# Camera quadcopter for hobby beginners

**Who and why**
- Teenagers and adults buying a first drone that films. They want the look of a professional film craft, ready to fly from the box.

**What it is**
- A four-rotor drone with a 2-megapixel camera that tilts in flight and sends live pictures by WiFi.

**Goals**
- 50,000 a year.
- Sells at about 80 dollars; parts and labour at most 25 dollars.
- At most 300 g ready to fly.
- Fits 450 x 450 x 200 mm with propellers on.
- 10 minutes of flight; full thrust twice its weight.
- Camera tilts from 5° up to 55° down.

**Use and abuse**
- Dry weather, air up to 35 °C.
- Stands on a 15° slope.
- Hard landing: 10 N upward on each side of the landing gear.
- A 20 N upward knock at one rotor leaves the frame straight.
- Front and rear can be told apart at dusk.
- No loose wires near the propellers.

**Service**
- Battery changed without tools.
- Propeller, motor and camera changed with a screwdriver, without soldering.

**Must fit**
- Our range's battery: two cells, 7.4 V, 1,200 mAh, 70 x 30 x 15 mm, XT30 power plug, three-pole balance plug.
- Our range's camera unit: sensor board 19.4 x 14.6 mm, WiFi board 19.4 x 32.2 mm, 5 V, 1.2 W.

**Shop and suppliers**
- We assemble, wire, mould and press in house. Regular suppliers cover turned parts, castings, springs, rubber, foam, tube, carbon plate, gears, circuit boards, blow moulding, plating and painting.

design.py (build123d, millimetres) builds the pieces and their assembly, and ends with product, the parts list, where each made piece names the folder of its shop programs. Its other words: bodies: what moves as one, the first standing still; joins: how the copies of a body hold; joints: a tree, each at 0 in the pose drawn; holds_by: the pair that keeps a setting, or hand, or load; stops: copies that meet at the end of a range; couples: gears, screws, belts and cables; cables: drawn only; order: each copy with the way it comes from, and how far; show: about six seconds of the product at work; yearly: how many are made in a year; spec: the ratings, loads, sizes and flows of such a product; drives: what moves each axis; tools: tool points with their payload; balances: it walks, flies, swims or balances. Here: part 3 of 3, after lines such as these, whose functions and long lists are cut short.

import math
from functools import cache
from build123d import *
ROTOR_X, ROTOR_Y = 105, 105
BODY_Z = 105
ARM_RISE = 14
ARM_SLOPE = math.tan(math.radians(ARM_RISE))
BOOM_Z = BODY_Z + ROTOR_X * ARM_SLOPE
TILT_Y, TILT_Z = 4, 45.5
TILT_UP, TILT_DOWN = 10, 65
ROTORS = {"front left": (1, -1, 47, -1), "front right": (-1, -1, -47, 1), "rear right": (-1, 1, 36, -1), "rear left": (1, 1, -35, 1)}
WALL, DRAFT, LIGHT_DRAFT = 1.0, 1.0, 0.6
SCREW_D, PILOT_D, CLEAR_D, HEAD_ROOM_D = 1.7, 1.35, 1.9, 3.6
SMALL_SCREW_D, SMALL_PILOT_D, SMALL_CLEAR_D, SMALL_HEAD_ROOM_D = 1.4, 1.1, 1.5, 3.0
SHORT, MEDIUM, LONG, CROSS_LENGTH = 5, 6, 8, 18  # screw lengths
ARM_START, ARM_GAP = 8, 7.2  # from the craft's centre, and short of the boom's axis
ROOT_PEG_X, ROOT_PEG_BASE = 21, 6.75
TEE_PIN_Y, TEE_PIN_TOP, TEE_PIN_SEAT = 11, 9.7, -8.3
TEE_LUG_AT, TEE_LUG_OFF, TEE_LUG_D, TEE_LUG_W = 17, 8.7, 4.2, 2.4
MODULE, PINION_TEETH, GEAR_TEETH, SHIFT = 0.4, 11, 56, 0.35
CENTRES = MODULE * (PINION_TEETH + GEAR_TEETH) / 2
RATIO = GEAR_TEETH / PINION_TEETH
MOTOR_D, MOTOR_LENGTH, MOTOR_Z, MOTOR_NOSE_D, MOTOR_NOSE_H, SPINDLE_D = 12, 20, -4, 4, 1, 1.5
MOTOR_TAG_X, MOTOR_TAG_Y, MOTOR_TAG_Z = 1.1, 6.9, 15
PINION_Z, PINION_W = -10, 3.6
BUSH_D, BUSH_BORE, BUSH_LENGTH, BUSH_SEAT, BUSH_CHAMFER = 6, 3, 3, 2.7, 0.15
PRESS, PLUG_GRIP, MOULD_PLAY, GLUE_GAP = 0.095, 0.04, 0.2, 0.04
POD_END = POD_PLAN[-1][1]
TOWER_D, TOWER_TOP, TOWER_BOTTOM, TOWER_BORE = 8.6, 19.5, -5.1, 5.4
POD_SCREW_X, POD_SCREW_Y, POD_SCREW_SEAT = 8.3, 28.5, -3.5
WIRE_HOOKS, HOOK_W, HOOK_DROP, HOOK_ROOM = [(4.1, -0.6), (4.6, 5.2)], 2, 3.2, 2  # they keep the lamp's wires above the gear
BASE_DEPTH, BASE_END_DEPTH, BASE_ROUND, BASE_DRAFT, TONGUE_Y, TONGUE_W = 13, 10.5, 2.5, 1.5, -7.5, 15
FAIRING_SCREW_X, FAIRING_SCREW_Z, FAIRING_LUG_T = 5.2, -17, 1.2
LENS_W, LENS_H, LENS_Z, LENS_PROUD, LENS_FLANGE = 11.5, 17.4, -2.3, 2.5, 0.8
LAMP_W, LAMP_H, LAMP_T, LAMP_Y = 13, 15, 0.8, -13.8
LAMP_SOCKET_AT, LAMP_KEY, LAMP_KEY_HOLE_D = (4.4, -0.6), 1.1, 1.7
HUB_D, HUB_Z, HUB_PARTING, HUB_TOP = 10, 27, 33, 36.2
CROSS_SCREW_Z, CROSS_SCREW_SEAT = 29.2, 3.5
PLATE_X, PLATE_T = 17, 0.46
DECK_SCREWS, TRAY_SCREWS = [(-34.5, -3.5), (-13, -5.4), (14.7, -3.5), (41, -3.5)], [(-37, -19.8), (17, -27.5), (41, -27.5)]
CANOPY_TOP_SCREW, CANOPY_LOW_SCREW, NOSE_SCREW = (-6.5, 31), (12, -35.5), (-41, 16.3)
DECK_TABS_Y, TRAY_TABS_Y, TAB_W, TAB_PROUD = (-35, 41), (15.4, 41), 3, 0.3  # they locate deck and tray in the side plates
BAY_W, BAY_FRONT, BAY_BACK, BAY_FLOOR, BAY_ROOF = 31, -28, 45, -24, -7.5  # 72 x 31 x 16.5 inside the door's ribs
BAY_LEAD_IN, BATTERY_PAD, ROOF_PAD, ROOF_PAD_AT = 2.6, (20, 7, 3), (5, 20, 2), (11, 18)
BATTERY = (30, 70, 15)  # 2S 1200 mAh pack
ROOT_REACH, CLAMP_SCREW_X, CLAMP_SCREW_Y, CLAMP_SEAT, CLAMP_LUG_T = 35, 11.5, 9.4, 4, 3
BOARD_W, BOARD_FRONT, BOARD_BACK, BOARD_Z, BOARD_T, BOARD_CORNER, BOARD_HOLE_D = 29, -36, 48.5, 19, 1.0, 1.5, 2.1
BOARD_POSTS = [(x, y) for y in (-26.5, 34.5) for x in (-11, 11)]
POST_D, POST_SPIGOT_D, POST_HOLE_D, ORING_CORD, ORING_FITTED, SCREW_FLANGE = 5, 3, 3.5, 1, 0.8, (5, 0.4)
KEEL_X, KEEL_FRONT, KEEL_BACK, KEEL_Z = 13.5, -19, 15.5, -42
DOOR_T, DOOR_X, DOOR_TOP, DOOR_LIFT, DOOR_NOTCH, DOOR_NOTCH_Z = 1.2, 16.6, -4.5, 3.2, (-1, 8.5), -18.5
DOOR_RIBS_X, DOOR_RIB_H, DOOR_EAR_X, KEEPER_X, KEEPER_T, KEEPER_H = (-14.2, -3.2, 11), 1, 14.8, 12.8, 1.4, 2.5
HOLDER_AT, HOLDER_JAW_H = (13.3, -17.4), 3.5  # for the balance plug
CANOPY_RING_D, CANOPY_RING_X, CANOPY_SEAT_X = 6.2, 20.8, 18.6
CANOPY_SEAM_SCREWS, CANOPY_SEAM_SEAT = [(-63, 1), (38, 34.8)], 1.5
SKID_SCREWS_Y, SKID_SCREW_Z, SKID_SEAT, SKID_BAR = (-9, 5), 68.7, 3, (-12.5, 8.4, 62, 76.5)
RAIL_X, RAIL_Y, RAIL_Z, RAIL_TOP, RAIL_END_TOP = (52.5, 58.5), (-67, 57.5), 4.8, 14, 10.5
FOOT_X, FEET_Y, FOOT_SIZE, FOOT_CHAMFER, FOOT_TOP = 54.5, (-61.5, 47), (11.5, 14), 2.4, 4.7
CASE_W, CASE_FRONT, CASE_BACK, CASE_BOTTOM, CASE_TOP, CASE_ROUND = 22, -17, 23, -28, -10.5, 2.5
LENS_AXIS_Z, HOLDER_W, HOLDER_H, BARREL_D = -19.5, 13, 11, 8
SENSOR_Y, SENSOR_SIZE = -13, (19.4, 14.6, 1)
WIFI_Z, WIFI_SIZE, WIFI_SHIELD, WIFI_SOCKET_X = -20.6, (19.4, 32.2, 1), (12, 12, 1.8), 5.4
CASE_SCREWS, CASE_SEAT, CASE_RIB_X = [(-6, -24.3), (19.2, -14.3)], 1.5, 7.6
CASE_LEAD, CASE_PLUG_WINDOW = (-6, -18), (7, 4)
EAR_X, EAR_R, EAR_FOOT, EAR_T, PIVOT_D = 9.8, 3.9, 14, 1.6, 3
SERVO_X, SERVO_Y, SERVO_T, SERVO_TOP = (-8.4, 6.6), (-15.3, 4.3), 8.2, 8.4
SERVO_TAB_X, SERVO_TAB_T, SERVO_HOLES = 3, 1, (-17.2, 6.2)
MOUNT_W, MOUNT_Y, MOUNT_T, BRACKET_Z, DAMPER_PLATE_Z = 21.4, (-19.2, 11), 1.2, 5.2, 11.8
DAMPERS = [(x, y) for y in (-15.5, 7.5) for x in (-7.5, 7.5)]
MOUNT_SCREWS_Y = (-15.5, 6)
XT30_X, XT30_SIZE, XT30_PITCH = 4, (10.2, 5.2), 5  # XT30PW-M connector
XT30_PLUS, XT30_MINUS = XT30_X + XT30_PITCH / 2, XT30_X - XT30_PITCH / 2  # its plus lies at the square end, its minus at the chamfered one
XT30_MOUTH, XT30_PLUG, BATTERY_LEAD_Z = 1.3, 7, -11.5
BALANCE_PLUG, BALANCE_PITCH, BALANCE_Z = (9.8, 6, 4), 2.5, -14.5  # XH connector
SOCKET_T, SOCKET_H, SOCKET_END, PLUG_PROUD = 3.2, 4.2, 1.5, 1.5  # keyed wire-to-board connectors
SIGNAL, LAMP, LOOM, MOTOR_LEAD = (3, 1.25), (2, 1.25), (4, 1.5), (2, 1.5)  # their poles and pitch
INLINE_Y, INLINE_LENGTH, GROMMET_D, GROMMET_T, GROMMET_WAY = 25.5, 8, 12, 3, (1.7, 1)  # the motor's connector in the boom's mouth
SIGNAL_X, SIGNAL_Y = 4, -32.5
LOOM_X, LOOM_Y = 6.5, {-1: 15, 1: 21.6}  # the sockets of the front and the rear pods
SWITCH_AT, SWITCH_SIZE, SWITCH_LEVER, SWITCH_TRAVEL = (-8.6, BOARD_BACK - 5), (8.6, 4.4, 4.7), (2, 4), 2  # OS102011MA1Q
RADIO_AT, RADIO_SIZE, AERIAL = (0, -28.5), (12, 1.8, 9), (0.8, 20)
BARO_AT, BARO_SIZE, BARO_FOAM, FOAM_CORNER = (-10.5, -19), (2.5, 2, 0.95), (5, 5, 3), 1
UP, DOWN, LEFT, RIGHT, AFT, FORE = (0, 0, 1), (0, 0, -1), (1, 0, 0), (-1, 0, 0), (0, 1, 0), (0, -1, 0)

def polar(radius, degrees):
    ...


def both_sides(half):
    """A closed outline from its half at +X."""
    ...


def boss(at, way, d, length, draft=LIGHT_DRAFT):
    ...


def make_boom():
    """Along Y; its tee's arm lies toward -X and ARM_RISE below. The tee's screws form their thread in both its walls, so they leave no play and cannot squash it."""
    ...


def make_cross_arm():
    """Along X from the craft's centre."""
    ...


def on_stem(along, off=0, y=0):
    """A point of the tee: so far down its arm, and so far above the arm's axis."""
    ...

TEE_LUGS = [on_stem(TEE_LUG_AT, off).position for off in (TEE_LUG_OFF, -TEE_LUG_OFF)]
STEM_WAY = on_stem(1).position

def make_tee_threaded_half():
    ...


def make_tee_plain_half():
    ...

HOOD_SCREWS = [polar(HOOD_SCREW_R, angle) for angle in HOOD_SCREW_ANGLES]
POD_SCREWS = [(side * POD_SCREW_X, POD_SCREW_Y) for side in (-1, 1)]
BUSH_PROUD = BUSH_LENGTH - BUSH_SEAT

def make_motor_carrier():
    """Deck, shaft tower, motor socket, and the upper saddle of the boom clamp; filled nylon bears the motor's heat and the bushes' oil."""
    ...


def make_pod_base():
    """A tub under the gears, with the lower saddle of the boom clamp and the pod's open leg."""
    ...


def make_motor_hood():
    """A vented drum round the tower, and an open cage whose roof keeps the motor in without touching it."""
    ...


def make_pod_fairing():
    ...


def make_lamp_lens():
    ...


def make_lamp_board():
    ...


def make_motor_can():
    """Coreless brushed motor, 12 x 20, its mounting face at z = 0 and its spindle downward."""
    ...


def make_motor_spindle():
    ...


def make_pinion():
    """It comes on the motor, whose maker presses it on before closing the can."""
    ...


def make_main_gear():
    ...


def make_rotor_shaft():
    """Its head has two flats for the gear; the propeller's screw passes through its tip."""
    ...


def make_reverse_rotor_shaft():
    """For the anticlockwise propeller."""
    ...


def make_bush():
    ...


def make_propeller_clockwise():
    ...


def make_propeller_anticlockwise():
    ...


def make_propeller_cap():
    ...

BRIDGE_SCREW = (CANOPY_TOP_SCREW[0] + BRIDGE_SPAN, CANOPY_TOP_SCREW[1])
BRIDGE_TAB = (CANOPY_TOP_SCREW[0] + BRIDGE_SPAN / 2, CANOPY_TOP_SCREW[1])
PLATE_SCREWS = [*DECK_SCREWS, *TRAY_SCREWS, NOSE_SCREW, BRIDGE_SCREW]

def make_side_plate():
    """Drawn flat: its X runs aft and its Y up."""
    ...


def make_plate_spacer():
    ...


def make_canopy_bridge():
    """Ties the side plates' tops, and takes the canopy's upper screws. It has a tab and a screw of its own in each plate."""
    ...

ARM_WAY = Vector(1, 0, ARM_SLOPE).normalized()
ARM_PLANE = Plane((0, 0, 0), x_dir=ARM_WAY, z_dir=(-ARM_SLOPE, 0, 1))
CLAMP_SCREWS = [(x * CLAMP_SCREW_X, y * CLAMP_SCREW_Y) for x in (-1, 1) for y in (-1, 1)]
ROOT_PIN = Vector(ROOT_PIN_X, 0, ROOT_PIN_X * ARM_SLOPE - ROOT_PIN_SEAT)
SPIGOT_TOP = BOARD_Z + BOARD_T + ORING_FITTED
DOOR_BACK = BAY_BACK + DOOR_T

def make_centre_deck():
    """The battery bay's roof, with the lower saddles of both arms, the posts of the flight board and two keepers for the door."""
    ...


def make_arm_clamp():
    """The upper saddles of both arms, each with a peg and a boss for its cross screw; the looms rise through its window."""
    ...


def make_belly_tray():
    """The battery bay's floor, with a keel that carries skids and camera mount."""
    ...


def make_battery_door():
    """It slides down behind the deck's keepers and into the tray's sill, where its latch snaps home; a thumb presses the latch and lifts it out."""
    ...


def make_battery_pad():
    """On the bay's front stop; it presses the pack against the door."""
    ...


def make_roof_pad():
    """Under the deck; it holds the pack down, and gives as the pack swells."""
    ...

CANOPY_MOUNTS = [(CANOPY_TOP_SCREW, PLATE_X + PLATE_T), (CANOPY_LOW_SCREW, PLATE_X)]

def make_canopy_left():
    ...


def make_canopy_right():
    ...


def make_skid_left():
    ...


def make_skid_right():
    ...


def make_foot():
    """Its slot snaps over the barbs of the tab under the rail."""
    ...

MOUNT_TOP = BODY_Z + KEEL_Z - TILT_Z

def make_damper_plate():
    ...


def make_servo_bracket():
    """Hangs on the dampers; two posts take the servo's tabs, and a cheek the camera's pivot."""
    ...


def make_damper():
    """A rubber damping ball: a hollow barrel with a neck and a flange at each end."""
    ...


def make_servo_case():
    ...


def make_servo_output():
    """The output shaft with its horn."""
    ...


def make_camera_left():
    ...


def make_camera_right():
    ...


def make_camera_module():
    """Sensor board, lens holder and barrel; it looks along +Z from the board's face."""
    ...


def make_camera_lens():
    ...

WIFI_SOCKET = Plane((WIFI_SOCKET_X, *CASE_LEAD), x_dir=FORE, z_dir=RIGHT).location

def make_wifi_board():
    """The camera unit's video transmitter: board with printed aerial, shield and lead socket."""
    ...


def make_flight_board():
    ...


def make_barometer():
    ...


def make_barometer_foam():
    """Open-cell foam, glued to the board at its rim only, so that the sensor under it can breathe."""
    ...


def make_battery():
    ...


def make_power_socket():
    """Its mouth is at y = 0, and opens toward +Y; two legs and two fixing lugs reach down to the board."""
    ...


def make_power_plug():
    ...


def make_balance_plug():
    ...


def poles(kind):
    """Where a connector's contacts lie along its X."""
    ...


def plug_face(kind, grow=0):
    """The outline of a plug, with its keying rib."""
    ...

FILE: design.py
def make_socket(kind, length=SOCKET_H):
    """Its mouth opens downward at z = -SOCKET_H; a board's socket hangs from z = 0."""
    with BuildPart() as socket:
        with BuildSketch(Plane.XY.offset(-SOCKET_H)):
            Rectangle(2 * (poles(kind)[-1] + SOCKET_END), SOCKET_T)
        extrude(amount=length)
        with BuildSketch(Plane.XY.offset(-WALL)):
            add(plug_face(kind))
        extrude(amount=-SOCKET_H, mode=Mode.SUBTRACT)
    return socket.part


def make_plug(kind):
    with BuildPart() as plug:
        with BuildSketch(Plane.XY.offset(-WALL)):
            add(plug_face(kind, PLUG_GRIP / 2))
        extrude(amount=WALL - SOCKET_H - PLUG_PROUD)
    return plug.part


GROMMET_HOLE = both_sides([(poles(MOTOR_LEAD)[-1] + SOCKET_END - 0.1, SOCKET_T / 2 - 0.1), (poles(MOTOR_LEAD)[-1] + SOCKET_END - 0.1, 0.1 - SOCKET_T / 2),
                           (GROMMET_WAY[0] / 2, 0.1 - SOCKET_T / 2), (GROMMET_WAY[0] / 2, -SOCKET_T / 2 - GROMMET_WAY[1])])


def make_boom_grommet():
    """A foam ring in the boom's mouth: it holds the motor's socket, and keeps the lamp's wires off the tube's edge."""
    with BuildPart() as grommet:
        with BuildSketch():
            Circle(GROMMET_D / 2)
            Polygon(*reversed(GROMMET_HOLE), mode=Mode.SUBTRACT)
        extrude(amount=GROMMET_T)
    return grommet.part


def make_switch_case():
    with BuildPart() as case:
        Box(*SWITCH_SIZE)
        with BuildSketch(Plane.XZ):
            Rectangle(SWITCH_LEVER[0] + SWITCH_TRAVEL + PLUG_GRIP, SWITCH_LEVER[0] + PLUG_GRIP)
        extrude(amount=-SWITCH_SIZE[1], mode=Mode.SUBTRACT)
    return case.part


def make_switch_slider():
    """Its lever points aft, under the canopy's rim; drawn off."""
    with BuildPart() as slider:
        with BuildSketch(Plane.XZ):
            with Locations((-SWITCH_TRAVEL / 2, 0)):
                Rectangle(SWITCH_LEVER[0], SWITCH_LEVER[0])
        extrude(amount=-SWITCH_SIZE[1] / 2 - SWITCH_LEVER[1])
    return slider.part


def make_radio_board():
    """A bought receiver that stands upright on the flight board, its aerial pointing into the nose."""
    with BuildPart() as radio:
        Box(*RADIO_SIZE, align=(Align.CENTER, Align.CENTER, Align.MIN))
        boss((RADIO_SIZE[0] / 2 - 2, 0, 3), FORE, *AERIAL, 0)
    return radio.part


def make_o_ring():
    with BuildPart() as ring:
        Torus((POST_SPIGOT_D + ORING_CORD) / 2, ORING_CORD / 2)
    return ring.part


def make_screw(d, length):
    """A pan-head thread-forming screw with a cross recess."""
    with BuildPart() as screw:
        with BuildSketch(Plane.XZ):
            Polygon((0, -length), (0.1 * d, -length), (d / 2, 0.8 * d - length), (d / 2, 0), (0.95 * d, 0), (0.95 * d, 0.48 * d), (0.65 * d, 0.83 * d), (0, 0.83 * d))
        revolve(axis=Axis.Z)
        with BuildSketch(Plane.XY.offset(0.83 * d)):
            Rectangle(d, 0.22 * d)
            Rectangle(0.22 * d, d)
        extrude(amount=-0.45 * d, mode=Mode.SUBTRACT)
    return screw.part


def make_board_screw():
    """The same screw with a washer head."""
    with BuildPart() as screw:
        add(make_screw(SCREW_D, MEDIUM))
        boss((0, 0, 0), UP, *SCREW_FLANGE, 0)
    return screw.part


# ======================================================================== places

def facing(at, way):
    """The place of a screw whose head bears at this point and looks this way."""
    return Plane(at, z_dir=way).location


SIDES = (1, -1)
BODY = Pos(0, 0, BODY_Z)
MOUNT = Pos(0, TILT_Y, TILT_Z)
TURNED = {1: Location(), -1: Rot(0, 0, 180)}
PODS = [Pos(side * ROTOR_X, end * ROTOR_Y, BOOM_Z) * TURNED[-end] for side, end, _, _ in ROTORS.values()]
SHAFTS = [Pos(side * ROTOR_X, end * ROTOR_Y, BOOM_Z) * Rot(0, 0, angle) for side, end, angle, _ in ROTORS.values()]
HANDS = [hand for *_, hand in ROTORS.values()]
MOTORS = [pod * Pos(0, CENTRES, MOTOR_Z) for pod in PODS]
# each pinion is turned so that a gap meets the gear's tooth
PINION_TURNS = [(270 + 180 / PINION_TEETH - (angle - (180 if end > 0 else 0) - 90) * RATIO) % 360 for _, end, angle, _ in ROTORS.values()]
TEES = [Pos(side * ROTOR_X, 0, BOOM_Z) * TURNED[side] for side in SIDES]
BOARD = BODY * Pos(0, 0, BOARD_Z)
# Switch and power socket hang under the board's tail, where fingers reach them behind the side plates and below the canopy.
SWITCH = BOARD * Pos(*SWITCH_AT, -SWITCH_SIZE[2] / 2) * Rot(0, 180, 0)
POWER = BOARD * Pos(XT30_X, BOARD_BACK + XT30_MOUTH, -XT30_SIZE[1] / 2) * Rot(0, 180, 0)
BATTERY_BACK = BAY_BACK - DOOR_RIB_H
LOOM_SOCKETS = [BOARD * Pos(side * LOOM_X, LOOM_Y[end]) * TURNED[side] for side, end, _, _ in ROTORS.values()]
MOTOR_SOCKET = Plane((0, INLINE_Y + SOCKET_H, 0), x_dir=RIGHT, z_dir=AFT).location
LAMP_SOCKET = Plane((LAMP_SOCKET_AT[0], LAMP_Y, LENS_Z + LAMP_SOCKET_AT[1]), x_dir=LEFT, z_dir=FORE).location
PINIONS = [pod * Pos(0, CENTRES, PINION_Z) * Rot(0, 0, turn) for pod, turn in zip(PODS, PINION_TURNS)]


def of_hand(places, hand):
    return [place for place, own in zip(places, HANDS) if own == hand]


if __name__ == "__main__":
    short_screw, medium_screw, long_screw = (make_screw(SCREW_D, length) for length in (SHORT, MEDIUM, LONG))
    cross_screw, propeller_screw, horn_screw = make_screw(SCREW_D, CROSS_LENGTH), make_screw(SMALL_SCREW_D, LONG), make_screw(SMALL_SCREW_D, SHORT)
    side_plate, cross_arm, boom, tee_threaded, tee_plain = make_side_plate(), make_cross_arm(), make_boom(), make_tee_threaded_half(), make_tee_plain_half()
    carrier, base, hood, fairing, lens, lamp_board = make_motor_carrier(), make_pod_base(), make_motor_hood(), make_pod_fairing(), make_lamp_lens(), make_lamp_board()
    can, spindle, pinion, gear, shaft, bush, cap = make_motor_can(), make_motor_spindle(), make_pinion(), make_main_gear(), make_rotor_shaft(), make_bush(), make_propeller_cap()
    clockwise, anticlockwise, reverse_shaft = make_propeller_clockwise(), make_propeller_anticlockwise(), make_reverse_rotor_shaft()
    foot, damper, o_ring, board_screw, grommet, roof_pad = make_foot(), make_damper(), make_o_ring(), make_board_screw(), make_boom_grommet(), make_roof_pad()
    signal_socket, loom_socket, lamp_socket, motor_socket = make_socket(SIGNAL), make_socket(LOOM), make_socket(LAMP), make_socket(MOTOR_LEAD, INLINE_LENGTH)
    signal_plug, loom_plug, lamp_plug, motor_plug = (make_plug(kind) for kind in (SIGNAL, LOOM, LAMP, MOTOR_LEAD))
    assembly = Compound(children=[
        BODY * make_centre_deck(),  # Centre deck-1
        BODY * make_arm_clamp(),  # Arm clamp-1
        BODY * make_belly_tray(),  # Belly tray-1
        *[BODY * Plane.YZ.offset(x).location * side_plate for x in (PLATE_X, -PLATE_X - PLATE_T)],  # Side plate
        BODY * facing((0, *NOSE_SCREW), LEFT) * make_plate_spacer(),  # Plate spacer-1
        BODY * Pos(0, *BRIDGE_TAB) * make_canopy_bridge(),  # Canopy bridge-1
        BODY * make_canopy_left(),  # Canopy left-1
        BODY * make_canopy_right(),  # Canopy right-1
        BODY * make_battery_door(),  # Battery door-1
        BODY * Plane.XZ.offset(-BAY_FRONT - BATTERY_PAD[2]).location * Pos(0, BAY_FLOOR + BATTERY_PAD[1] / 2 + 1) * make_battery_pad(),  # Battery pad-1
        *[BODY * Pos(side * ROOF_PAD_AT[0], ROOF_PAD_AT[1], BAY_ROOF - ROOF_PAD[2]) * roof_pad for side in SIDES],  # Roof pad
        BODY * Pos(0, BATTERY_BACK - BATTERY[1], BAY_FLOOR) * make_battery(),  # Battery-1
        BOARD * make_flight_board(),  # Flight board-1
        BOARD * Pos(*BARO_AT, BOARD_T) * make_barometer(),  # Barometer-1
        BOARD * Pos(*BARO_AT, BOARD_T) * make_barometer_foam(),  # Barometer foam-1
        *[BOARD * Pos(x, y, z) * o_ring for z in (-ORING_FITTED / 2, BOARD_T + ORING_FITTED / 2) for x, y in BOARD_POSTS],  # O-ring
        SWITCH * make_switch_case(),  # Switch case-1
        SWITCH * make_switch_slider(),  # Switch slider-1
        POWER * make_power_socket(),  # Power socket-1
        POWER * make_power_plug(),  # Power plug-1
        BODY * Pos(HOLDER_AT[0], DOOR_BACK, HOLDER_AT[1]) * Rot(0, 90, 0) * make_balance_plug(),  # Balance plug-1
        BOARD * Pos(*RADIO_AT, BOARD_T) * make_radio_board(),  # Radio board-1
        *[BOARD * Pos(side * SIGNAL_X, SIGNAL_Y) * signal_socket for side in SIDES],  # Signal socket
        *[place * signal_plug for place in (*(BOARD * Pos(side * SIGNAL_X, SIGNAL_Y) for side in SIDES), MOUNT * WIFI_SOCKET)],  # Signal plug
        *[place * loom_socket for place in LOOM_SOCKETS],  # Loom socket
        *[place * loom_plug for place in LOOM_SOCKETS],  # Loom plug
        *[pod * MOTOR_SOCKET * motor_socket for pod in PODS],  # Motor socket
        *[pod * MOTOR_SOCKET * motor_plug for pod in PODS],  # Motor plug
        *[pod * LAMP_SOCKET * lamp_socket for pod in PODS],  # Lamp socket
        *[pod * LAMP_SOCKET * lamp_plug for pod in PODS],  # Lamp plug
        *[pod * Plane.XZ.offset(-INLINE_Y - GROMMET_T).location * grommet for pod in PODS],  # Boom grommet
        *[BODY * TURNED[side] * Rot(0, -ARM_RISE, 0) * cross_arm for side in SIDES],  # Cross arm
        *[tee * boom for tee in TEES],  # Boom
        *[tee * tee_threaded for tee in TEES],  # Tee threaded half
        *[tee * tee_plain for tee in TEES],  # Tee plain half
        *[pod * carrier for pod in PODS],  # Motor carrier
        *[pod * base for pod in PODS],  # Pod base
        *[pod * hood for pod in PODS],  # Motor hood
        *[pod * fairing for pod in PODS],  # Pod fairing
        *[pod * lens for pod in PODS[:2]],  # Front lens
        *[pod * lens for pod in PODS[2:]],  # Rear lens
        *[pod * Plane.XZ.offset(-LAMP_Y).location * Pos(0, LENS_Z) * lamp_board for pod in PODS],  # Lamp board

        *[pod * Pos(0, 0, z) * bush for pod in PODS for z in (TOWER_BOTTOM - BUSH_PROUD, TOWER_TOP - BUSH_SEAT)],  # Bush
        *[place * can for place in of_hand(MOTORS, -1)],  # Motor can
        *[place * spindle for place in of_hand(MOTORS, -1)],  # Motor spindle
        *[place * pinion for place in of_hand(PINIONS, -1)],  # Pinion
        *[place * can for place in of_hand(MOTORS, 1)],  # Reverse motor can
        *[place * spindle for place in of_hand(MOTORS, 1)],  # Reverse motor spindle
        *[place * pinion for place in of_hand(PINIONS, 1)],  # Reverse pinion
        *[place * shaft for place in of_hand(SHAFTS, -1)],  # Rotor shaft
        *[place * reverse_shaft for place in of_hand(SHAFTS, 1)],  # Reverse rotor shaft
        *[place * gear for place in SHAFTS],  # Main gear
        *[place * clockwise for place in of_hand(SHAFTS, -1)],  # Propeller clockwise
        *[place * anticlockwise for place in of_hand(SHAFTS, 1)],  # Propeller anticlockwise
        *[place * Pos(0, 0, HUB_TOP) * cap for place in SHAFTS],  # Propeller cap
        Location() * make_skid_left(),  # Skid left-1
        Location() * make_skid_right(),  # Skid right-1
        *[Pos(side * FOOT_X, y) * TURNED[side] * foot for side in SIDES for y in FEET_Y],  # Foot
        MOUNT * make_damper_plate(),  # Damper plate-1
        *[MOUNT * Pos(x, y, (BRACKET_Z + MOUNT_T + DAMPER_PLATE_Z) / 2) * damper for x, y in DAMPERS],  # Damper
        MOUNT * make_servo_bracket(),  # Servo bracket-1
        MOUNT * make_servo_case(),  # Servo case-1
        MOUNT * make_servo_output(),  # Servo output-1
        MOUNT * make_camera_left(),  # Camera left-1
        MOUNT * make_camera_right(),  # Camera right-1
        MOUNT * Plane.XZ.offset(-SENSOR_Y).location * Pos(0, LENS_AXIS_Z) * make_camera_module(),  # Camera module-1
        MOUNT * Pos(0, CASE_FRONT - 0.7, LENS_AXIS_Z) * make_camera_lens(),  # Camera lens-1
        MOUNT * make_wifi_board(),  # WiFi board-1
        *[BODY * facing((x, y, CLAMP_SEAT + CLAMP_LUG_T), UP) * long_screw for x, y in CLAMP_SCREWS],  # Clamp screw
        *[BODY * facing((side * (PLATE_X + PLATE_T), y, z), (side, 0, 0)) * short_screw for side in SIDES for y, z in PLATE_SCREWS],  # Plate screw
        *[BODY * TURNED[side] * facing(ROOT_PIN, DOWN) * cross_screw for side in SIDES],  # Root screw
        *[BODY * facing((side * CANOPY_SEAT_X, y, z), (side, 0, 0)) * medium_screw for side in SIDES for (y, z), _ in CANOPY_MOUNTS],  # Canopy screw
        *[BODY * facing((CANOPY_SEAM_SEAT, y, z), LEFT) * medium_screw for y, z in CANOPY_SEAM_SCREWS],  # Seam screw
        *[BODY * Pos(x, y, SPIGOT_TOP) * board_screw for x, y in BOARD_POSTS],  # Board screw
        *[tee * facing(lug - (0, TEE_LUG_W, 0), FORE) * medium_screw for tee in TEES for lug in TEE_LUGS],  # Lug screw
        *[tee * facing((0, end * TEE_PIN_Y, TEE_PIN_SEAT), DOWN) * cross_screw for tee in TEES for end in SIDES],  # Boom screw
        *[pod * facing((x, y, POD_SCREW_SEAT), DOWN) * long_screw for pod in PODS for x, y in POD_SCREWS],  # Pod screw
        *[pod * facing((x, y, 0), DOWN) * short_screw for pod in PODS for x, y in HOOD_SCREWS],  # Hood screw
        *[pod * facing((side * FAIRING_SCREW_X, TONGUE_Y + FAIRING_LUG_T, FAIRING_SCREW_Z), AFT) * short_screw for pod in PODS for side in SIDES],  # Fairing screw
        *[pod * facing((0, LAMP_Y - LAMP_T, LENS_Z), FORE) * short_screw for pod in PODS],  # Lamp screw
        *[place * facing((0, -CROSS_SCREW_SEAT, CROSS_SCREW_Z), FORE) * propeller_screw for place in SHAFTS],  # Propeller screw
        *[facing((side * (KEEL_X + SKID_SEAT), y, SKID_SCREW_Z), (side, 0, 0)) * long_screw for side in SIDES for y in SKID_SCREWS_Y],  # Skid screw
        *[MOUNT * Pos(0, y, MOUNT_TOP + WALL) * short_screw for y in MOUNT_SCREWS_Y],  # Mount screw
        *[MOUNT * facing((SERVO_TAB_X + SERVO_TAB_T, y, 0), LEFT) * short_screw for y in SERVO_HOLES],  # Servo screw
        *[MOUNT * facing((CASE_SEAT, y, z), LEFT) * medium_screw for y, z in CASE_SCREWS],  # Camera screw
        MOUNT * facing((EAR_X + EAR_T, 0, 0), LEFT) * horn_screw,  # Horn screw-1
    ])


# ======================================================================== wiring
# Rails: VBAT, 7.4 V from the 2S pack through the XT30 plug, a 15 A fuse and the main MOSFET; 5.8 A hovering, 11.7 A at full thrust, 12.5 A at most.
#   It feeds the 5 V converter (0.4 A: servo, camera), which feeds the 3.3 V regulator (40 mA: controller, sensors, radio).
# Motors 1 to 4: 0.8 ohm, 1.5 A hovering, 2.5 A at 6,300 rpm, 2.8 A at full thrust, 9 A if blocked on the full voltage. Each has a low-side MOSFET, a 3 A flyback diode
#   and a 30 milliohm shunt on an input of its own; the controller holds the current to 3 A, and stops all four if one stays there for half a second
#   on less than two thirds of the pack's voltage. It also stops all four if, before it lifts off, the craft leans 5 degrees further from level than it stood when the motors started.
#   The clockwise rotors take the motor with red and blue leads, whose plus brush is at the pod's +X; the others take the reverse motor with white
#   and black leads, whose plus brush is at -X. Plus is pole 1 of every plug.
# Lamps 1 to 4: one MOSFET and one 0.1 A resettable fuse for each side's pair, 14 mA a lamp.
# Looms 1 to 4: a 26 AWG motor pair and a 30 AWG lamp pair in one sleeve, from a keyed plug under the board, through arm and boom,
#   to the motor's socket in the boom's mouth and the lamp's plug. Each has 25 mm to spare in its boom, so that the socket can be drawn out.
# Tilt servo and camera: a three-wire lead each (signal, 5 V, ground) from the sockets under the board's nose;
#   a flat cable joins the image sensor to the WiFi board.
# Inertial sensor, barometer and radio sit on the board. There are no brakes or encoders.
# Stop: the slide switch opens the main MOSFET, which takes the pack off motors, lamps and electronics; the handset's stop command turns the motors off.

MOTOR_WIRE, LAMP_WIRE, SIGNAL_WIRE, BATTERY_WIRE, SLEEVE_D = 1.0, 0.7, 0.9, 1.8, 2.6
BEND_R, SLEEVE_BEND_R = 3.6, 8
LOOM_LANES = [(0.5, -0.4), (-0.5, -0.4), (-0.35, 0.45), (0.35, 0.45)]  # motor plus and minus, lamp plus and minus
LOOM_PASS, LOOM_GAP = 2.8, 1.5  # off the tube's axis beside a cross screw, and in the boom's side hole
PLUG_END = -SOCKET_H - PLUG_PROUD


def spot(place, at, way, body="frame"):
    point = (place * Pos(at)).position
    return [body, [round(v, 2) for v in point], [round(v, 3) for v in ((place * Pos(way)).position - place.position).normalized()]]


def wire(d, colour, spots):
    return {"d": d, "finish": f"{colour} plastic", "through": spots}


def motor_lead(rotor, pole):
    """From a brush's tag down the hood's duct to the motor's plug; pole 0 is plus. The reverse motor's two wires cross on the way."""
    pod, hand, y = PODS[rotor], HANDS[rotor], CENTRES + MOTOR_TAG_Y
    x, way = poles(MOTOR_LEAD)[1 - pole], 1 - 2 * pole
    crossing = [((0, y + 0.3 + way * MOTOR_WIRE / 2, MOTOR_TAG_Z - 5.5), (0.25 * way, 0, -1))] if hand > 0 else []
    route = [((-hand * way * MOTOR_TAG_X, y, MOTOR_TAG_Z), DOWN), *crossing, ((x, y, BEND_R), DOWN), ((x, INLINE_Y - PLUG_PROUD, 0), AFT)]
    return wire(MOTOR_WIRE, {-1: ("red", "blue"), 1: ("white", "black")}[hand][pole], [spot(pod, *p) for p in route])


def sleeve_route(rotor):
    """Along the boom, past its screw, through its side hole, and down the arm past the root screw."""
    side, end, _, _ = list(ROTORS.values())[rotor]
    y, inward = end * side, (0, -end * side, 0)
    boom = [(on_stem(-LOOM_PASS, 0, y * (ROTOR_Y - POD_END - 6)).position, inward), (on_stem(-LOOM_PASS, 0, y * (LOOM_GAP + SLEEVE_BEND_R)).position, inward),
            (on_stem(SLEEVE_BEND_R - LOOM_PASS, 0, y * LOOM_GAP).position, STEM_WAY)]
    arm = [(ARM_WAY * along + (0, y * off, 0), STEM_WAY) for along, off in ((ROOT_REACH + 5, LOOM_PASS), (ROOT_PEG_X, LOOM_PASS), (ARM_START - 0.3, LOOM_PASS - 0.5))]
    return [*(spot(TEES[side < 0], *p) for p in boom), *(spot(BODY * TURNED[side], *p) for p in arm)]


def strand(route, across, u, v):
    """One wire of a bundle, u across its route and v square to that, carried round the bends without twist."""
    before, spots = Vector(route[0][2]), []
    for body, at, way in route:
        along = Vector(way)
        across, before = across - (before + along) * (across.dot(along) / (1 + before.dot(along))), along
        spots.append(spot(Location(), Vector(at) + across * u + along.cross(across) * v, way, body))
    return spots


def loom_wire(rotor, lane):
    """Lanes 0 and 1 start at the motor's socket, 2 and 3 at the lamp's plug; all rise through the arm clamp and run aft to their plug."""
    side, end, _, _ = list(ROTORS.values())[rotor]
    pod, way = PODS[rotor], 1 - 2 * (lane % 2)
    if lane < 2:
        start = [((poles(MOTOR_LEAD)[1 - lane], INLINE_Y + INLINE_LENGTH, 0), AFT)]
    else:
        off, hooked, under = -way * (LAMP_WIRE / 2 + 0.03), WALL - HOOK_DROP + LAMP_WIRE / 2 + 0.1, -(SOCKET_T + GROMMET_WAY[1]) / 2
        start = [((LAMP_SOCKET * Pos(poles(LAMP)[lane - 2], 0, PLUG_END)).position, AFT),
                 *(((x + WALL + HOOK_ROOM / 2 + off, y, hooked), AFT) for x, y in WIRE_HOOKS), ((8.5 + off, CENTRES, under), AFT),
                 ((4.6 + off, 20.9 + off, under), (-1, 0.75, 0)), ((off, INLINE_Y, under), AFT), ((off, INLINE_Y + INLINE_LENGTH, under), AFT)]
    rise = ARM_WAY * (ARM_START - 0.3) + ARM_PLANE.z_dir * BEND_R
    x, y, z = side * (rise.X - BEND_R), end * (LOOM_PASS - 0.5), rise.Z + (2 if end < 0 else 0)
    well = [spot(BODY, (x, y, z), UP), spot(BODY, (x, y + BEND_R, z + BEND_R), AFT)]
    bundle = strand([*sleeve_route(rotor), *well], (pod * Pos(LEFT)).position - pod.position, *LOOM_LANES[lane])
    x, y, plug_z = side * (LOOM_X + poles(LOOM)[lane]), LOOM_Y[end], BOARD_Z + PLUG_END
    dip = 0 if end < 0 else 3
    fan = [((x, y - BEND_R, plug_z - BEND_R - dip), AFT), *([((x, y, plug_z - dip), UP)] if dip else []), ((x, y, plug_z), UP)]
    return wire(MOTOR_WIRE if lane < 2 else LAMP_WIRE, ("red", "black", "yellow", "grey")[lane], [*(spot(pod, *p) for p in start), *bundle, *(spot(BODY, *p) for p in fan)])


def ribbon(route, colours, d, pitch, across):
    """Three wires side by side along a route of (place, point, direction, body); pitch is their spacing at the first point."""
    wires, across, before = [[], [], []], Vector(across), Vector(route[0][2]).normalized()
    for k, (place, at, way, body) in enumerate(route):
        along = Vector(way).normalized()
        across, before = across - (before + along) * (across.dot(along) / (1 + before.dot(along))), along
        for n, spots in enumerate(wires):
            spots.append(spot(place, Vector(at) + across * ((n - 1) * (d + 0.05 if k else pitch)), way, body))
    return [wire(d, colour, spots) for colour, spots in zip(colours, wires)]


def signal_lead(x, rest):
    """From its plug down through deck and tray, out under the chin, and on."""
    under, gap_y = BAY_FLOOR - WALL - 3, KEEL_FRONT - 3
    inside = [((x, SIGNAL_Y, BOARD_Z + PLUG_END), DOWN), ((x, SIGNAL_Y, under + BEND_R), DOWN),
              ((x, SIGNAL_Y + BEND_R + 1, under - 0.5), (0, 1, -0.2)), ((x, gap_y, under - 6), (0, 0.15, -1))]
    return ribbon([*((BODY, *p, "frame") for p in inside), *((MOUNT, *p) for p in rest)], ("orange", "red", "brown"), SIGNAL_WIRE, SIGNAL[1], LEFT)


CAMERA_LOOP = [((-5.5, -28, 14), (0.1, -0.3, -1), "frame"), ((0, -31, 5), (1, -0.1, -0.1), "frame"), ((15, -26, 8), (1, 0.6, 0), "frame"),
               ((21.5, -19, 0), (0.1, 0.6, -1), "frame"), ((18.5, -8, -14.5), (-0.6, 0.5, -0.8), "camera"),
               ((WIFI_SOCKET_X - PLUG_END, *CASE_LEAD), RIGHT, "camera")]
SERVO_LOOP = [((0.5, -26.5, 14), (-0.5, 0, -1), "frame"), ((-4, -25, 5), (-0.3, 0.3, -1), "frame"), ((-5.5, -19.5, 0), AFT, "frame"), ((-5.5, SERVO_Y[0], 0), AFT, "frame")]


def battery_wire(x, colour):
    pack_end, plug_end, plug_z, turn = BATTERY_BACK, BOARD_BACK + XT30_MOUTH + XT30_PLUG, BOARD_Z - XT30_SIZE[1] / 2, 7
    route = [((x, pack_end, BATTERY_LEAD_Z), AFT), ((x, plug_end, BATTERY_LEAD_Z), AFT), ((x, plug_end + turn, BATTERY_LEAD_Z + turn), UP),
             ((x, plug_end + turn, plug_z - turn), UP), ((x, plug_end, plug_z), FORE)]
    return {"d": BATTERY_WIRE, "finish": f"{colour} rubber", "through": [spot(BODY, *p) for p in route]}


def sensor_ribbon():
    """The flat cable from the image sensor to the WiFi board."""
    back, top, turn = SENSOR_Y + SENSOR_SIZE[2], WIFI_Z + WIFI_SIZE[2], 3
    route = [((-2, back, top + turn + 1), AFT), ((-2, back + 1, top + turn + 1), AFT), ((-2, back + 1 + turn, top + 1), DOWN), ((-2, back + 1 + turn, top), DOWN)]
    return {"d": 0.3, "finish": "amber plastic", "through": [spot(MOUNT, *p, "camera") for p in route]}


def balance_lead():
    back, (x, z) = DOOR_BACK + BALANCE_PLUG[1], HOLDER_AT
    route = [((x, back, z), AFT), (((x + XT30_X) / 2, back + 6, z + 1), RIGHT), ((XT30_X, back, BALANCE_Z - 1), FORE), ((XT30_X, BATTERY_BACK, BALANCE_Z), FORE)]
    return ribbon([(BODY, *p, "frame") for p in route], ("black", "white", "red"), SIGNAL_WIRE, BALANCE_PITCH, UP)


# ======================================================================== product

def copies(name, *numbers):
    return [f"{name}-{n}" for n in numbers]


def made(name, material="ABS", finish="#1c1c1d plastic"):
    return {name: {"folder": name.lower().replace(" ", "_"), "material": material, "finish": finish}}


def put(names, way, travel):
    return {"put": [names] if isinstance(names, str) else names, "from": list(way), "travel": travel}


NUMBERS = (1, 2, 3, 4)
TAB_LIFT = PLATE_T + TAB_PROUD + MOULD_PLAY
PROPELLERS = ["Propeller clockwise-1", "Propeller anticlockwise-1", "Propeller clockwise-2", "Propeller anticlockwise-2"]
SHAFT_NAMES = ["Rotor shaft-1", "Reverse rotor shaft-1", "Rotor shaft-2", "Reverse rotor shaft-2"]
LENSES = [*copies("Front lens", 1, 2), *copies("Rear lens", 1, 2)]
SKID_NAMES = ["Skid left-1", "Skid right-1"]
MOTOR = "coreless brushed motor 12 x 20, 7.4 V 13 W, 0.8 ohm, with brass pinion m0.4 z11, anticlockwise from the brush end, red and blue lead"
REVERSE_MOTOR = "coreless brushed motor 12 x 20, 7.4 V 13 W, 0.8 ohm, with brass pinion m0.4 z11, clockwise from the brush end, white and black lead"
MOTOR_PARTS = {-1: ("Motor can", "Motor spindle", "Pinion"), 1: ("Reverse motor can", "Reverse motor spindle", "Reverse pinion")}
CANS, SPINDLES, PINION_NAMES = ([f"{MOTOR_PARTS[hand][part]}-{HANDS[:n].count(hand)}" for n, hand in enumerate(HANDS, 1)] for part in range(3))
SERVO = "micro servo 4.3 g, 5 V, 0.06 N m, with horn"
POWER_SWITCH = "slide switch OS102011MA1Q, right angle, with detent, 12 V 0.1 A"
CAMERA = "WiFi camera module 2 MP with lens, 5 V 1.2 W"


def pod_steps(n):
    """Builds a drive on its carrier, plugs it in, and clamps it to the boom with base and fairing."""
    outboard, pair = (0, list(ROTORS.values())[n - 1][1], 0), (2 * n - 1, 2 * n)
    inboard = (0, -outboard[1], 0)
    return [
        {"group": f"lamp {n}", "steps": [{"put": [f"Lamp board-{n}"]}, put(f"Lamp socket-{n}", inboard, 10)]},
        {"group": f"shaft {n}", "steps": [{"put": [SHAFT_NAMES[n - 1]]}, put(f"Main gear-{n}", UP, 50)]},
        {"group": f"drive {n}", "steps": [
            {"put": [f"Motor carrier-{n}"]}, put(f"Bush-{pair[0]}", DOWN, 10), put(f"Bush-{pair[1]}", UP, 10), put([CANS[n - 1], SPINDLES[n - 1], PINION_NAMES[n - 1]], UP, 35),
            put(f"Motor hood-{n}", UP, 25), put(copies("Hood screw", *pair), DOWN, 15), put(f"@shaft {n}", DOWN, 50), put(f"@lamp {n}", outboard, 15), put(f"Lamp screw-{n}", outboard, 10)]},
        {"group": f"loom end {n}", "steps": [{"put": [f"Motor socket-{n}"]}, put(f"Boom grommet-{n}", outboard, 10), put(f"Motor plug-{n}", outboard, 10)]},
        put(f"@loom end {n}", outboard, 15), put(f"@drive {n}", UP, 60), {"put": [f"Lamp plug-{n}"], "path": [[0, 3.5 * inboard[1], 0], [25 * inboard[1], 0, 0]]},
        {"group": f"cover {n}", "steps": [{"put": [f"Pod fairing-{n}"]}, put(LENSES[n - 1], inboard, 35), put(f"Pod base-{n}", inboard, 35), put(copies("Fairing screw", *pair), inboard, 25)]},
        {"put": [f"@cover {n}"], "path": [[0, 2.5 * outboard[1], 0], [0, 0, -50]]}, put(copies("Pod screw", *pair), DOWN, 25)]


def plate_screws(n, places):
    return put(copies("Plate screw", *((n - 1) * len(PLATE_SCREWS) + PLATE_SCREWS.index(at) + 1 for at in places)), (SIDES[n - 1], 0, 0), 15)


def plate_step(n):
    """Threads a side plate along its arm, and onto the tabs."""
    side = SIDES[n - 1]
    return {"put": [f"Side plate-{n}"], "path": [[side * TAB_LIFT, 0, 0], [side * 100, 0, 100 * ARM_SLOPE]]}


def tee_steps(n, side):
    """Pins the arm's root, and closes the tee on arm and boom."""
    pair = (2 * n - 1, 2 * n)
    return [put(f"Root screw-{n}", DOWN, 25), put(f"Boom-{n}", (side, 0, 0), 20), put(f"Tee threaded half-{n}", (0, side, 0), 90), put(f"Tee plain half-{n}", (0, -side, 0), 90),
            put(copies("Lug screw", *pair), (0, -side, 0), 15), put(copies("Boom screw", *pair), DOWN, 25)]


product = {
    "name": "Camera quadcopter",
    "yearly": 50000,
    "pieces": {
        **made("Centre deck"), **made("Arm clamp"), **made("Belly tray"), **made("Plate spacer"), **made("Canopy bridge"), **made("Battery door"),
        **made("Canopy left"), **made("Canopy right"), **made("Tee threaded half"), **made("Tee plain half"),
        **made("Motor carrier", "PA6-GF30"), **made("Pod base"), **made("Motor hood"), **made("Pod fairing"), **made("Propeller cap", "PP"),
        **made("Skid left", "PA6"), **made("Skid right", "PA6"), **made("Foot", "TPE", "black rubber"),
        **made("Damper plate"), **made("Servo bracket"), **made("Camera left"), **made("Camera right"),
        **made("Side plate", "aluminium 5052-H32", "#62625e anodised aluminium"),
        **made("Cross arm", "aluminium 6063-T6", "aluminium"), **made("Boom", "aluminium 6063-T6", "#85847f anodised aluminium"),
        **made("Propeller clockwise", "PP", "#47484c plastic"), **made("Propeller anticlockwise", "PP", "#47484c plastic"),
        **made("Main gear", "acetal (POM)", "white plastic"), **made("Rotor shaft", "stainless steel 420", "stainless steel"),
        **made("Reverse rotor shaft", "stainless steel 420", "stainless steel"),
        **made("Battery pad", "foam", "black foam"), **made("Roof pad", "foam", "black foam"), **made("Barometer foam", "foam", "black foam"), **made("Boom grommet", "foam", "black foam"),
        **made("Flight board", "FR4", "green"), **made("Lamp board", "FR4", "green"),
        "Front lens": {"folder": "lamp_lens", "material": "PC", "finish": "#e8281e plastic"},
        "Rear lens": {"folder": "lamp_lens", "material": "PC", "finish": "#2a62d8 plastic"},
        **{name: {"bought": motor, **look} for hand, motor in ((-1, MOTOR), (1, REVERSE_MOTOR)) for name, look in zip(MOTOR_PARTS[hand], (
            {"finish": "nickel", "grams": 8.6}, {"finish": "steel", "material": "steel", "grams": 0.35}, {"finish": "brass", "material": "brass C360", "grams": 0.44}))},
        "Bush": {"bought": "oil-impregnated sintered bronze bush 3 x 6 x 3", "finish": "bronze", "material": "sintered bronze", "grams": 0.42},
        "Servo case": {"bought": SERVO, "finish": "#1d1c26 plastic", "grams": 4},
        "Servo output": {"bought": SERVO, "finish": "black plastic", "material": "acetal (POM)", "grams": 0.3},
        "Camera module": {"bought": CAMERA, "finish": "black plastic", "grams": 1.4},
        "Camera lens": {"bought": CAMERA, "finish": "clear", "material": "glass", "grams": 0.1},
        "WiFi board": {"bought": CAMERA, "finish": "green", "grams": 2},
        "Barometer": {"bought": "pressure sensor BMP280, 3.3 V", "finish": "nickel", "grams": 0.01},
        "Radio board": {"bought": "2.4 GHz receiver module 3.3 V with wire aerial", "finish": "green", "grams": 0.5},
        "Battery": {"bought": "lithium polymer battery 2S 7.4 V 1200 mAh 25C, 70 x 30 x 15, with protection circuit and thermistor", "finish": "black plastic", "grams": 57},
        "Switch case": {"bought": POWER_SWITCH, "finish": "nickel", "grams": 0.4},
        "Switch slider": {"bought": POWER_SWITCH, "finish": "black plastic", "material": "PA6", "grams": 0.05},
        "Power socket": {"bought": "XT30PW-M board socket, right angle, 15 A", "finish": "yellow plastic", "grams": 0.8},
        "Power plug": {"bought": "XT30 cable plug, 15 A", "finish": "yellow plastic", "grams": 0.9},
        "Balance plug": {"bought": "XH plug, 3 poles at 2.5 mm", "finish": "white plastic", "grams": 0.3},
        "Signal socket": {"bought": "wire-to-board socket, 3 poles at 1.25 mm, 1 A", "finish": "white plastic", "grams": 0.1},
        "Signal plug": {"bought": "wire-to-board plug, 3 poles at 1.25 mm, 1 A", "finish": "white plastic", "grams": 0.05},
        "Loom socket": {"bought": "wire-to-board socket, 4 poles at 1.5 mm, 3 A", "finish": "white plastic", "grams": 0.16},
        "Loom plug": {"bought": "wire-to-board plug, 4 poles at 1.5 mm, 3 A", "finish": "white plastic", "grams": 0.08},
        "Motor socket": {"bought": "wire-to-wire socket, 2 poles at 1.5 mm, 3 A", "finish": "white plastic", "grams": 0.12},
        "Motor plug": {"bought": "wire-to-wire plug, 2 poles at 1.5 mm, 3 A", "finish": "white plastic", "grams": 0.05},
        "Lamp socket": {"bought": "wire-to-board socket, 2 poles at 1.25 mm, 1 A", "finish": "white plastic", "grams": 0.07},
        "Lamp plug": {"bought": "wire-to-board plug, 2 poles at 1.25 mm, 1 A", "finish": "white plastic", "grams": 0.04},
        "Board screw": {"bought": f"washer-head thread-forming screw {SCREW_D} x {MEDIUM}", "finish": "blackened steel", "material": "steel",
                        "threads": [{"male": True, "d": SCREW_D, "pitch": -0.6, "from": [0, 0, 0], "to": [0, 0, -MEDIUM]}]},
        "Damper": {"bought": "rubber damping ball 6 mm", "finish": "dark grey rubber", "material": "silicone", "grams": 0.15},
        "O-ring": {"bought": f"ORING {POST_SPIGOT_D}x{ORING_CORD}"},
        **{f"{name} screw": {"bought": f"TAPPING {d}x{length}", "finish": "blackened steel"} for d, length, names in (
            (SCREW_D, SHORT, ("Plate", "Hood", "Fairing", "Lamp", "Servo", "Mount")), (SCREW_D, MEDIUM, ("Canopy", "Seam", "Camera", "Lug")),
            (SCREW_D, LONG, ("Pod", "Skid", "Clamp")), (SCREW_D, CROSS_LENGTH, ("Boom", "Root")), (SMALL_SCREW_D, LONG, ("Propeller",)), (SMALL_SCREW_D, SHORT, ("Horn",))) for name in names},
    },
    "bodies": {
        "frame": ["Centre deck-1"],  # camera mount and flight board give a little on their rubber, but count as frame
        **{f"{name} rotor": [SHAFT_NAMES[n - 1], f"Main gear-{n}", PROPELLERS[n - 1], f"Propeller cap-{n}", f"Propeller screw-{n}"] for n, name in enumerate(ROTORS, 1)},
        **{f"{name} motor": [SPINDLES[n - 1], PINION_NAMES[n - 1]] for n, name in enumerate(ROTORS, 1)},
        "camera": ["Camera left-1", "Camera right-1", "Camera module-1", "Camera lens-1", "WiFi board-1", "Signal plug-3", "Servo output-1", "Horn screw-1", *copies("Camera screw", 1, 2)],
        "slider": ["Switch slider-1"],
    },
    "joins": [
        *([f"Cross arm-{n}", other, "clamp"] for n in (1, 2) for other in ("Centre deck-1", "Arm clamp-1")),
        *([f"Cross arm-{n}", f"Tee {half} half-{n}", "clamp"] for n in (1, 2) for half in ("threaded", "plain")),
        *([f"Boom-{1 if side > 0 else 2}", f"{half}-{n}", "clamp"] for n, (side, *_) in enumerate(ROTORS.values(), 1) for half in ("Motor carrier", "Pod base")),
        *([f"Bush-{n}", f"Motor carrier-{(n + 1) // 2}", "press"] for n in range(1, 9)),
        *([f"Boom-{n}", f"Tee {half} half-{n}", "press"] for n in (1, 2) for half in ("threaded", "plain")),
        *([CANS[n - 1], f"Motor carrier-{n}", "press"] for n in NUMBERS),
        *([f"Boom grommet-{n}", f"Boom-{1 if side > 0 else 2}", "press"] for n, (side, *_) in enumerate(ROTORS.values(), 1)),
        *([f"{one}-{n}", f"{other}-{n}", "press"] for n in NUMBERS for one, other in (
            ("Motor socket", "Boom grommet"), ("Motor plug", "Motor socket"), ("Lamp plug", "Lamp socket"), ("Loom plug", "Loom socket"))),
        *([f"Lamp socket-{n}", f"Lamp board-{n}", "solder"] for n in NUMBERS),
        *([f"Main gear-{n}", SHAFT_NAMES[n - 1], "press"] for n in NUMBERS),
        *([f"Propeller cap-{n}", PROPELLERS[n - 1], "snap"] for n in NUMBERS),
        *([LENSES[n - 1], f"Pod fairing-{n}", "glue"] for n in NUMBERS),
        *([f"Foot-{n}", SKID_NAMES[n > 2], "snap"] for n in NUMBERS),
        *([f"Damper-{n}", plate, "snap"] for n in NUMBERS for plate in ("Damper plate-1", "Servo bracket-1")),
        *([part, "Flight board-1", "solder"] for part in ("Power socket-1", "Switch case-1", "Radio board-1", "Barometer-1", *copies("Signal socket", 1, 2), *copies("Loom socket", *NUMBERS))),
        *([f"Signal plug-{n}", f"Signal socket-{n}", "press"] for n in (1, 2)),
        ["Power plug-1", "Power socket-1", "press"], ["Signal plug-3", "WiFi board-1", "press"], ["Balance plug-1", "Battery door-1", "press"], ["Battery door-1", "Belly tray-1", "snap"],
        ["Camera lens-1", "Camera module-1", "glue"], ["Battery pad-1", "Belly tray-1", "glue"], ["Barometer foam-1", "Flight board-1", "glue"],
        *([f"Roof pad-{n}", "Centre deck-1", "glue"] for n in (1, 2)),
    ],
    "joints": [
        *({"name": f"{name} rotor", "type": "hinge", "on": "frame", "moves": f"{name} rotor", "at": list(pod.position), "axis": list(UP)} for name, pod in zip(ROTORS, PODS)),
        *({"name": f"{name} motor", "type": "hinge", "on": "frame", "moves": f"{name} motor", "at": list(motor.position), "axis": list(UP)} for name, motor in zip(ROTORS, MOTORS)),
        {"name": "camera tilt", "type": "hinge", "on": "frame", "moves": "camera", "at": list(MOUNT.position), "axis": list(LEFT), "range": [-TILT_UP, TILT_DOWN]},
        {"name": "power", "type": "slide", "on": "frame", "moves": "slider", "at": list(SWITCH.position), "axis": list(RIGHT), "range": [0, SWITCH_TRAVEL],
         "holds_by": ["Switch case-1", "Switch slider-1"]},
    ],
    "stops": [{"joint": "power", "at": end, "between": ["Switch slider-1", "Switch case-1"]} for end in (0, SWITCH_TRAVEL)],
    "couples": [{"follows": f"{name} motor", "drive": f"{name} rotor", "ratio": -RATIO, "between": [PINION_NAMES[n - 1], f"Main gear-{n}"]} for n, name in enumerate(ROTORS, 1)],
    "drives": [
        *({"joint": f"{name} rotor", "by": [CANS[n - 1], SPINDLES[n - 1]], "rated": 0.011, "peak": 0.02, "speed": 37800} for n, name in enumerate(ROTORS, 1)),
        {"joint": "camera tilt", "by": ["Servo case-1", "Servo output-1"], "rated": 0.02, "peak": 0.06, "speed": 600},
    ],
    "tools": [{"on": "Camera module-1", "at": [0, TILT_Y + CASE_FRONT, TILT_Z + LENS_AXIS_Z], "payload_kg": 0}],  # it carries nothing but its camera
    "balances": True,
    "cables": [
        *(motor_lead(rotor, pole) for rotor in range(4) for pole in range(2)),
        *(loom_wire(rotor, lane) for rotor in range(4) for lane in range(4)), *(wire(SLEEVE_D, "black", sleeve_route(rotor)) for rotor in range(4)),
        *signal_lead(-SIGNAL_X, CAMERA_LOOP), *signal_lead(SIGNAL_X, SERVO_LOOP), sensor_ribbon(),
        battery_wire(XT30_PLUS, "red"), battery_wire(XT30_MINUS, "black"), *balance_lead(),
    ],
    # Each loom is plugged under the board while both sides are open, and its small end is fed down the arm. It goes into the boom's side hole
    # while the boom is still held clear of the arm; tee and cross screws come after it. No wire is soldered in the craft.
    "order": [
        {"put": ["Centre deck-1"]}, put(copies("Roof pad", 1, 2), DOWN, 10), put(copies("Cross arm", 1, 2), UP, 30), put("Arm clamp-1", UP, 30), put(copies("Clamp screw", *NUMBERS), UP, 20),
        {"group": "electronics", "steps": [{"put": ["Flight board-1"]}, put(["Radio board-1", "Barometer-1"], UP, 15), put("Barometer foam-1", UP, 15),
                                           put(["Switch case-1", "Switch slider-1"], DOWN, 15), put(["Power socket-1", *copies("Signal socket", 1, 2), *copies("Loom socket", *NUMBERS)], DOWN, 15)]},
        put(copies("O-ring", *NUMBERS), UP, 20), put("@electronics", UP, 40), put(copies("O-ring", 5, 6, 7, 8), UP, 20), put(copies("Board screw", *NUMBERS), UP, 25),
        *({"put": [f"Loom plug-{n}"], "path": [[0, 0, -SOCKET_H], [side * 30, 0, 0]]} for n, (side, *_) in enumerate(ROTORS.values(), 1)),
        {"group": "camera half", "steps": [{"put": ["Camera right-1"]}, put(["Camera module-1", "Camera lens-1", "WiFi board-1"], LEFT, 25)]},
        {"group": "camera mount", "steps": [
            {"put": ["Servo bracket-1"]}, put(copies("Damper", *NUMBERS), UP, 12), put("Damper plate-1", UP, 12), put(["Servo case-1", "Servo output-1"], LEFT, 25),
            put(copies("Servo screw", 1, 2), LEFT, 15), put("@camera half", RIGHT, 25), put("Camera left-1", LEFT, 20), put([*copies("Camera screw", 1, 2), "Horn screw-1", "Signal plug-3"], LEFT, 20)]},
        {"group": "belly", "steps": [{"put": ["Belly tray-1"]}, put("@camera mount", DOWN, 20), put(copies("Mount screw", 1, 2), UP, 35), put("Battery pad-1", AFT, 10)]},
        plate_step(1), plate_screws(1, DECK_SCREWS),
        {"put": ["@belly"], "path": [[-TAB_LIFT, 0, 0], [0, 0, -40]]}, plate_screws(1, TRAY_SCREWS), put(copies("Signal plug", 1, 2), DOWN, 55),
        put("Plate spacer-1", RIGHT, 40), plate_screws(1, [NOSE_SCREW]), put("Canopy bridge-1", RIGHT, 40), plate_screws(1, [BRIDGE_SCREW]),
        plate_step(2), plate_screws(2, PLATE_SCREWS),
        *tee_steps(1, 1), *tee_steps(2, -1),
        *(step for n in NUMBERS for step in pod_steps(n)),
        *({"put": [f"Canopy {name}-1"], "path": [[side * 22, 0, 0], [0, -200, 0]]} for name, side in (("right", -1), ("left", 1))),
        put([*copies("Seam screw", 1, 2), *copies("Canopy screw", 1, 2)], LEFT, 25), put(copies("Canopy screw", 3, 4), RIGHT, 15),
        *(step for n, side in enumerate(SIDES) for step in (
            {"group": f"skid {n + 1}", "steps": [{"put": [SKID_NAMES[n]]}, put(copies("Foot", 2 * n + 1, 2 * n + 2), DOWN, 10)]},
            {"put": [f"@skid {n + 1}"], "path": [[0, 0, -13], [side * 30, 0, 0]]}, put(copies("Skid screw", 2 * n + 1, 2 * n + 2), (side, 0, 0), 25))),
        put(PROPELLERS, UP, 20),
        *(put(f"Propeller screw-{n}", (*polar(1, angle - 90), 0), 15) for n, (_, _, angle, _) in enumerate(ROTORS.values(), 1)),
        put(copies("Propeller cap", *NUMBERS), UP, 10),
        put("Battery-1", AFT, 100),
        {"put": ["Battery door-1"], "path": [[0, 0, DOOR_LIFT], [0, 30, 0]]}, put("Balance plug-1", AFT, 25), {"put": ["Power plug-1"], "path": [[0, 6, 0], [0, 0, -12], [0, 35, 0]]},
    ],
    "show": [{"move": {"power": SWITCH_TRAVEL}, "seconds": 0.3}, {"light": True, "seconds": 0.3},
             *({"move": {**{f"{name} rotor": hand * 360 * turns for name, (*_, hand) in ROTORS.items()}, "camera tilt": tilt}, "seconds": 1.9, "steady": True}
               for turns, tilt in ((2, TILT_DOWN), (6, -TILT_UP), (10, 0)))],
    "spec": {"grams": 311, "size": [None, None, 175], "volts": 7.4, "watts": 43, "run_hours": 0.165,
             # a hard landing, at seven times its weight
             "loads": [{"on": skid, "newtons": 10, "way": list(UP), "at": [side * FOOT_X, sum(FEET_Y) / 2, RAIL_Z]} for skid, side in zip(SKID_NAMES, SIDES)]},
}
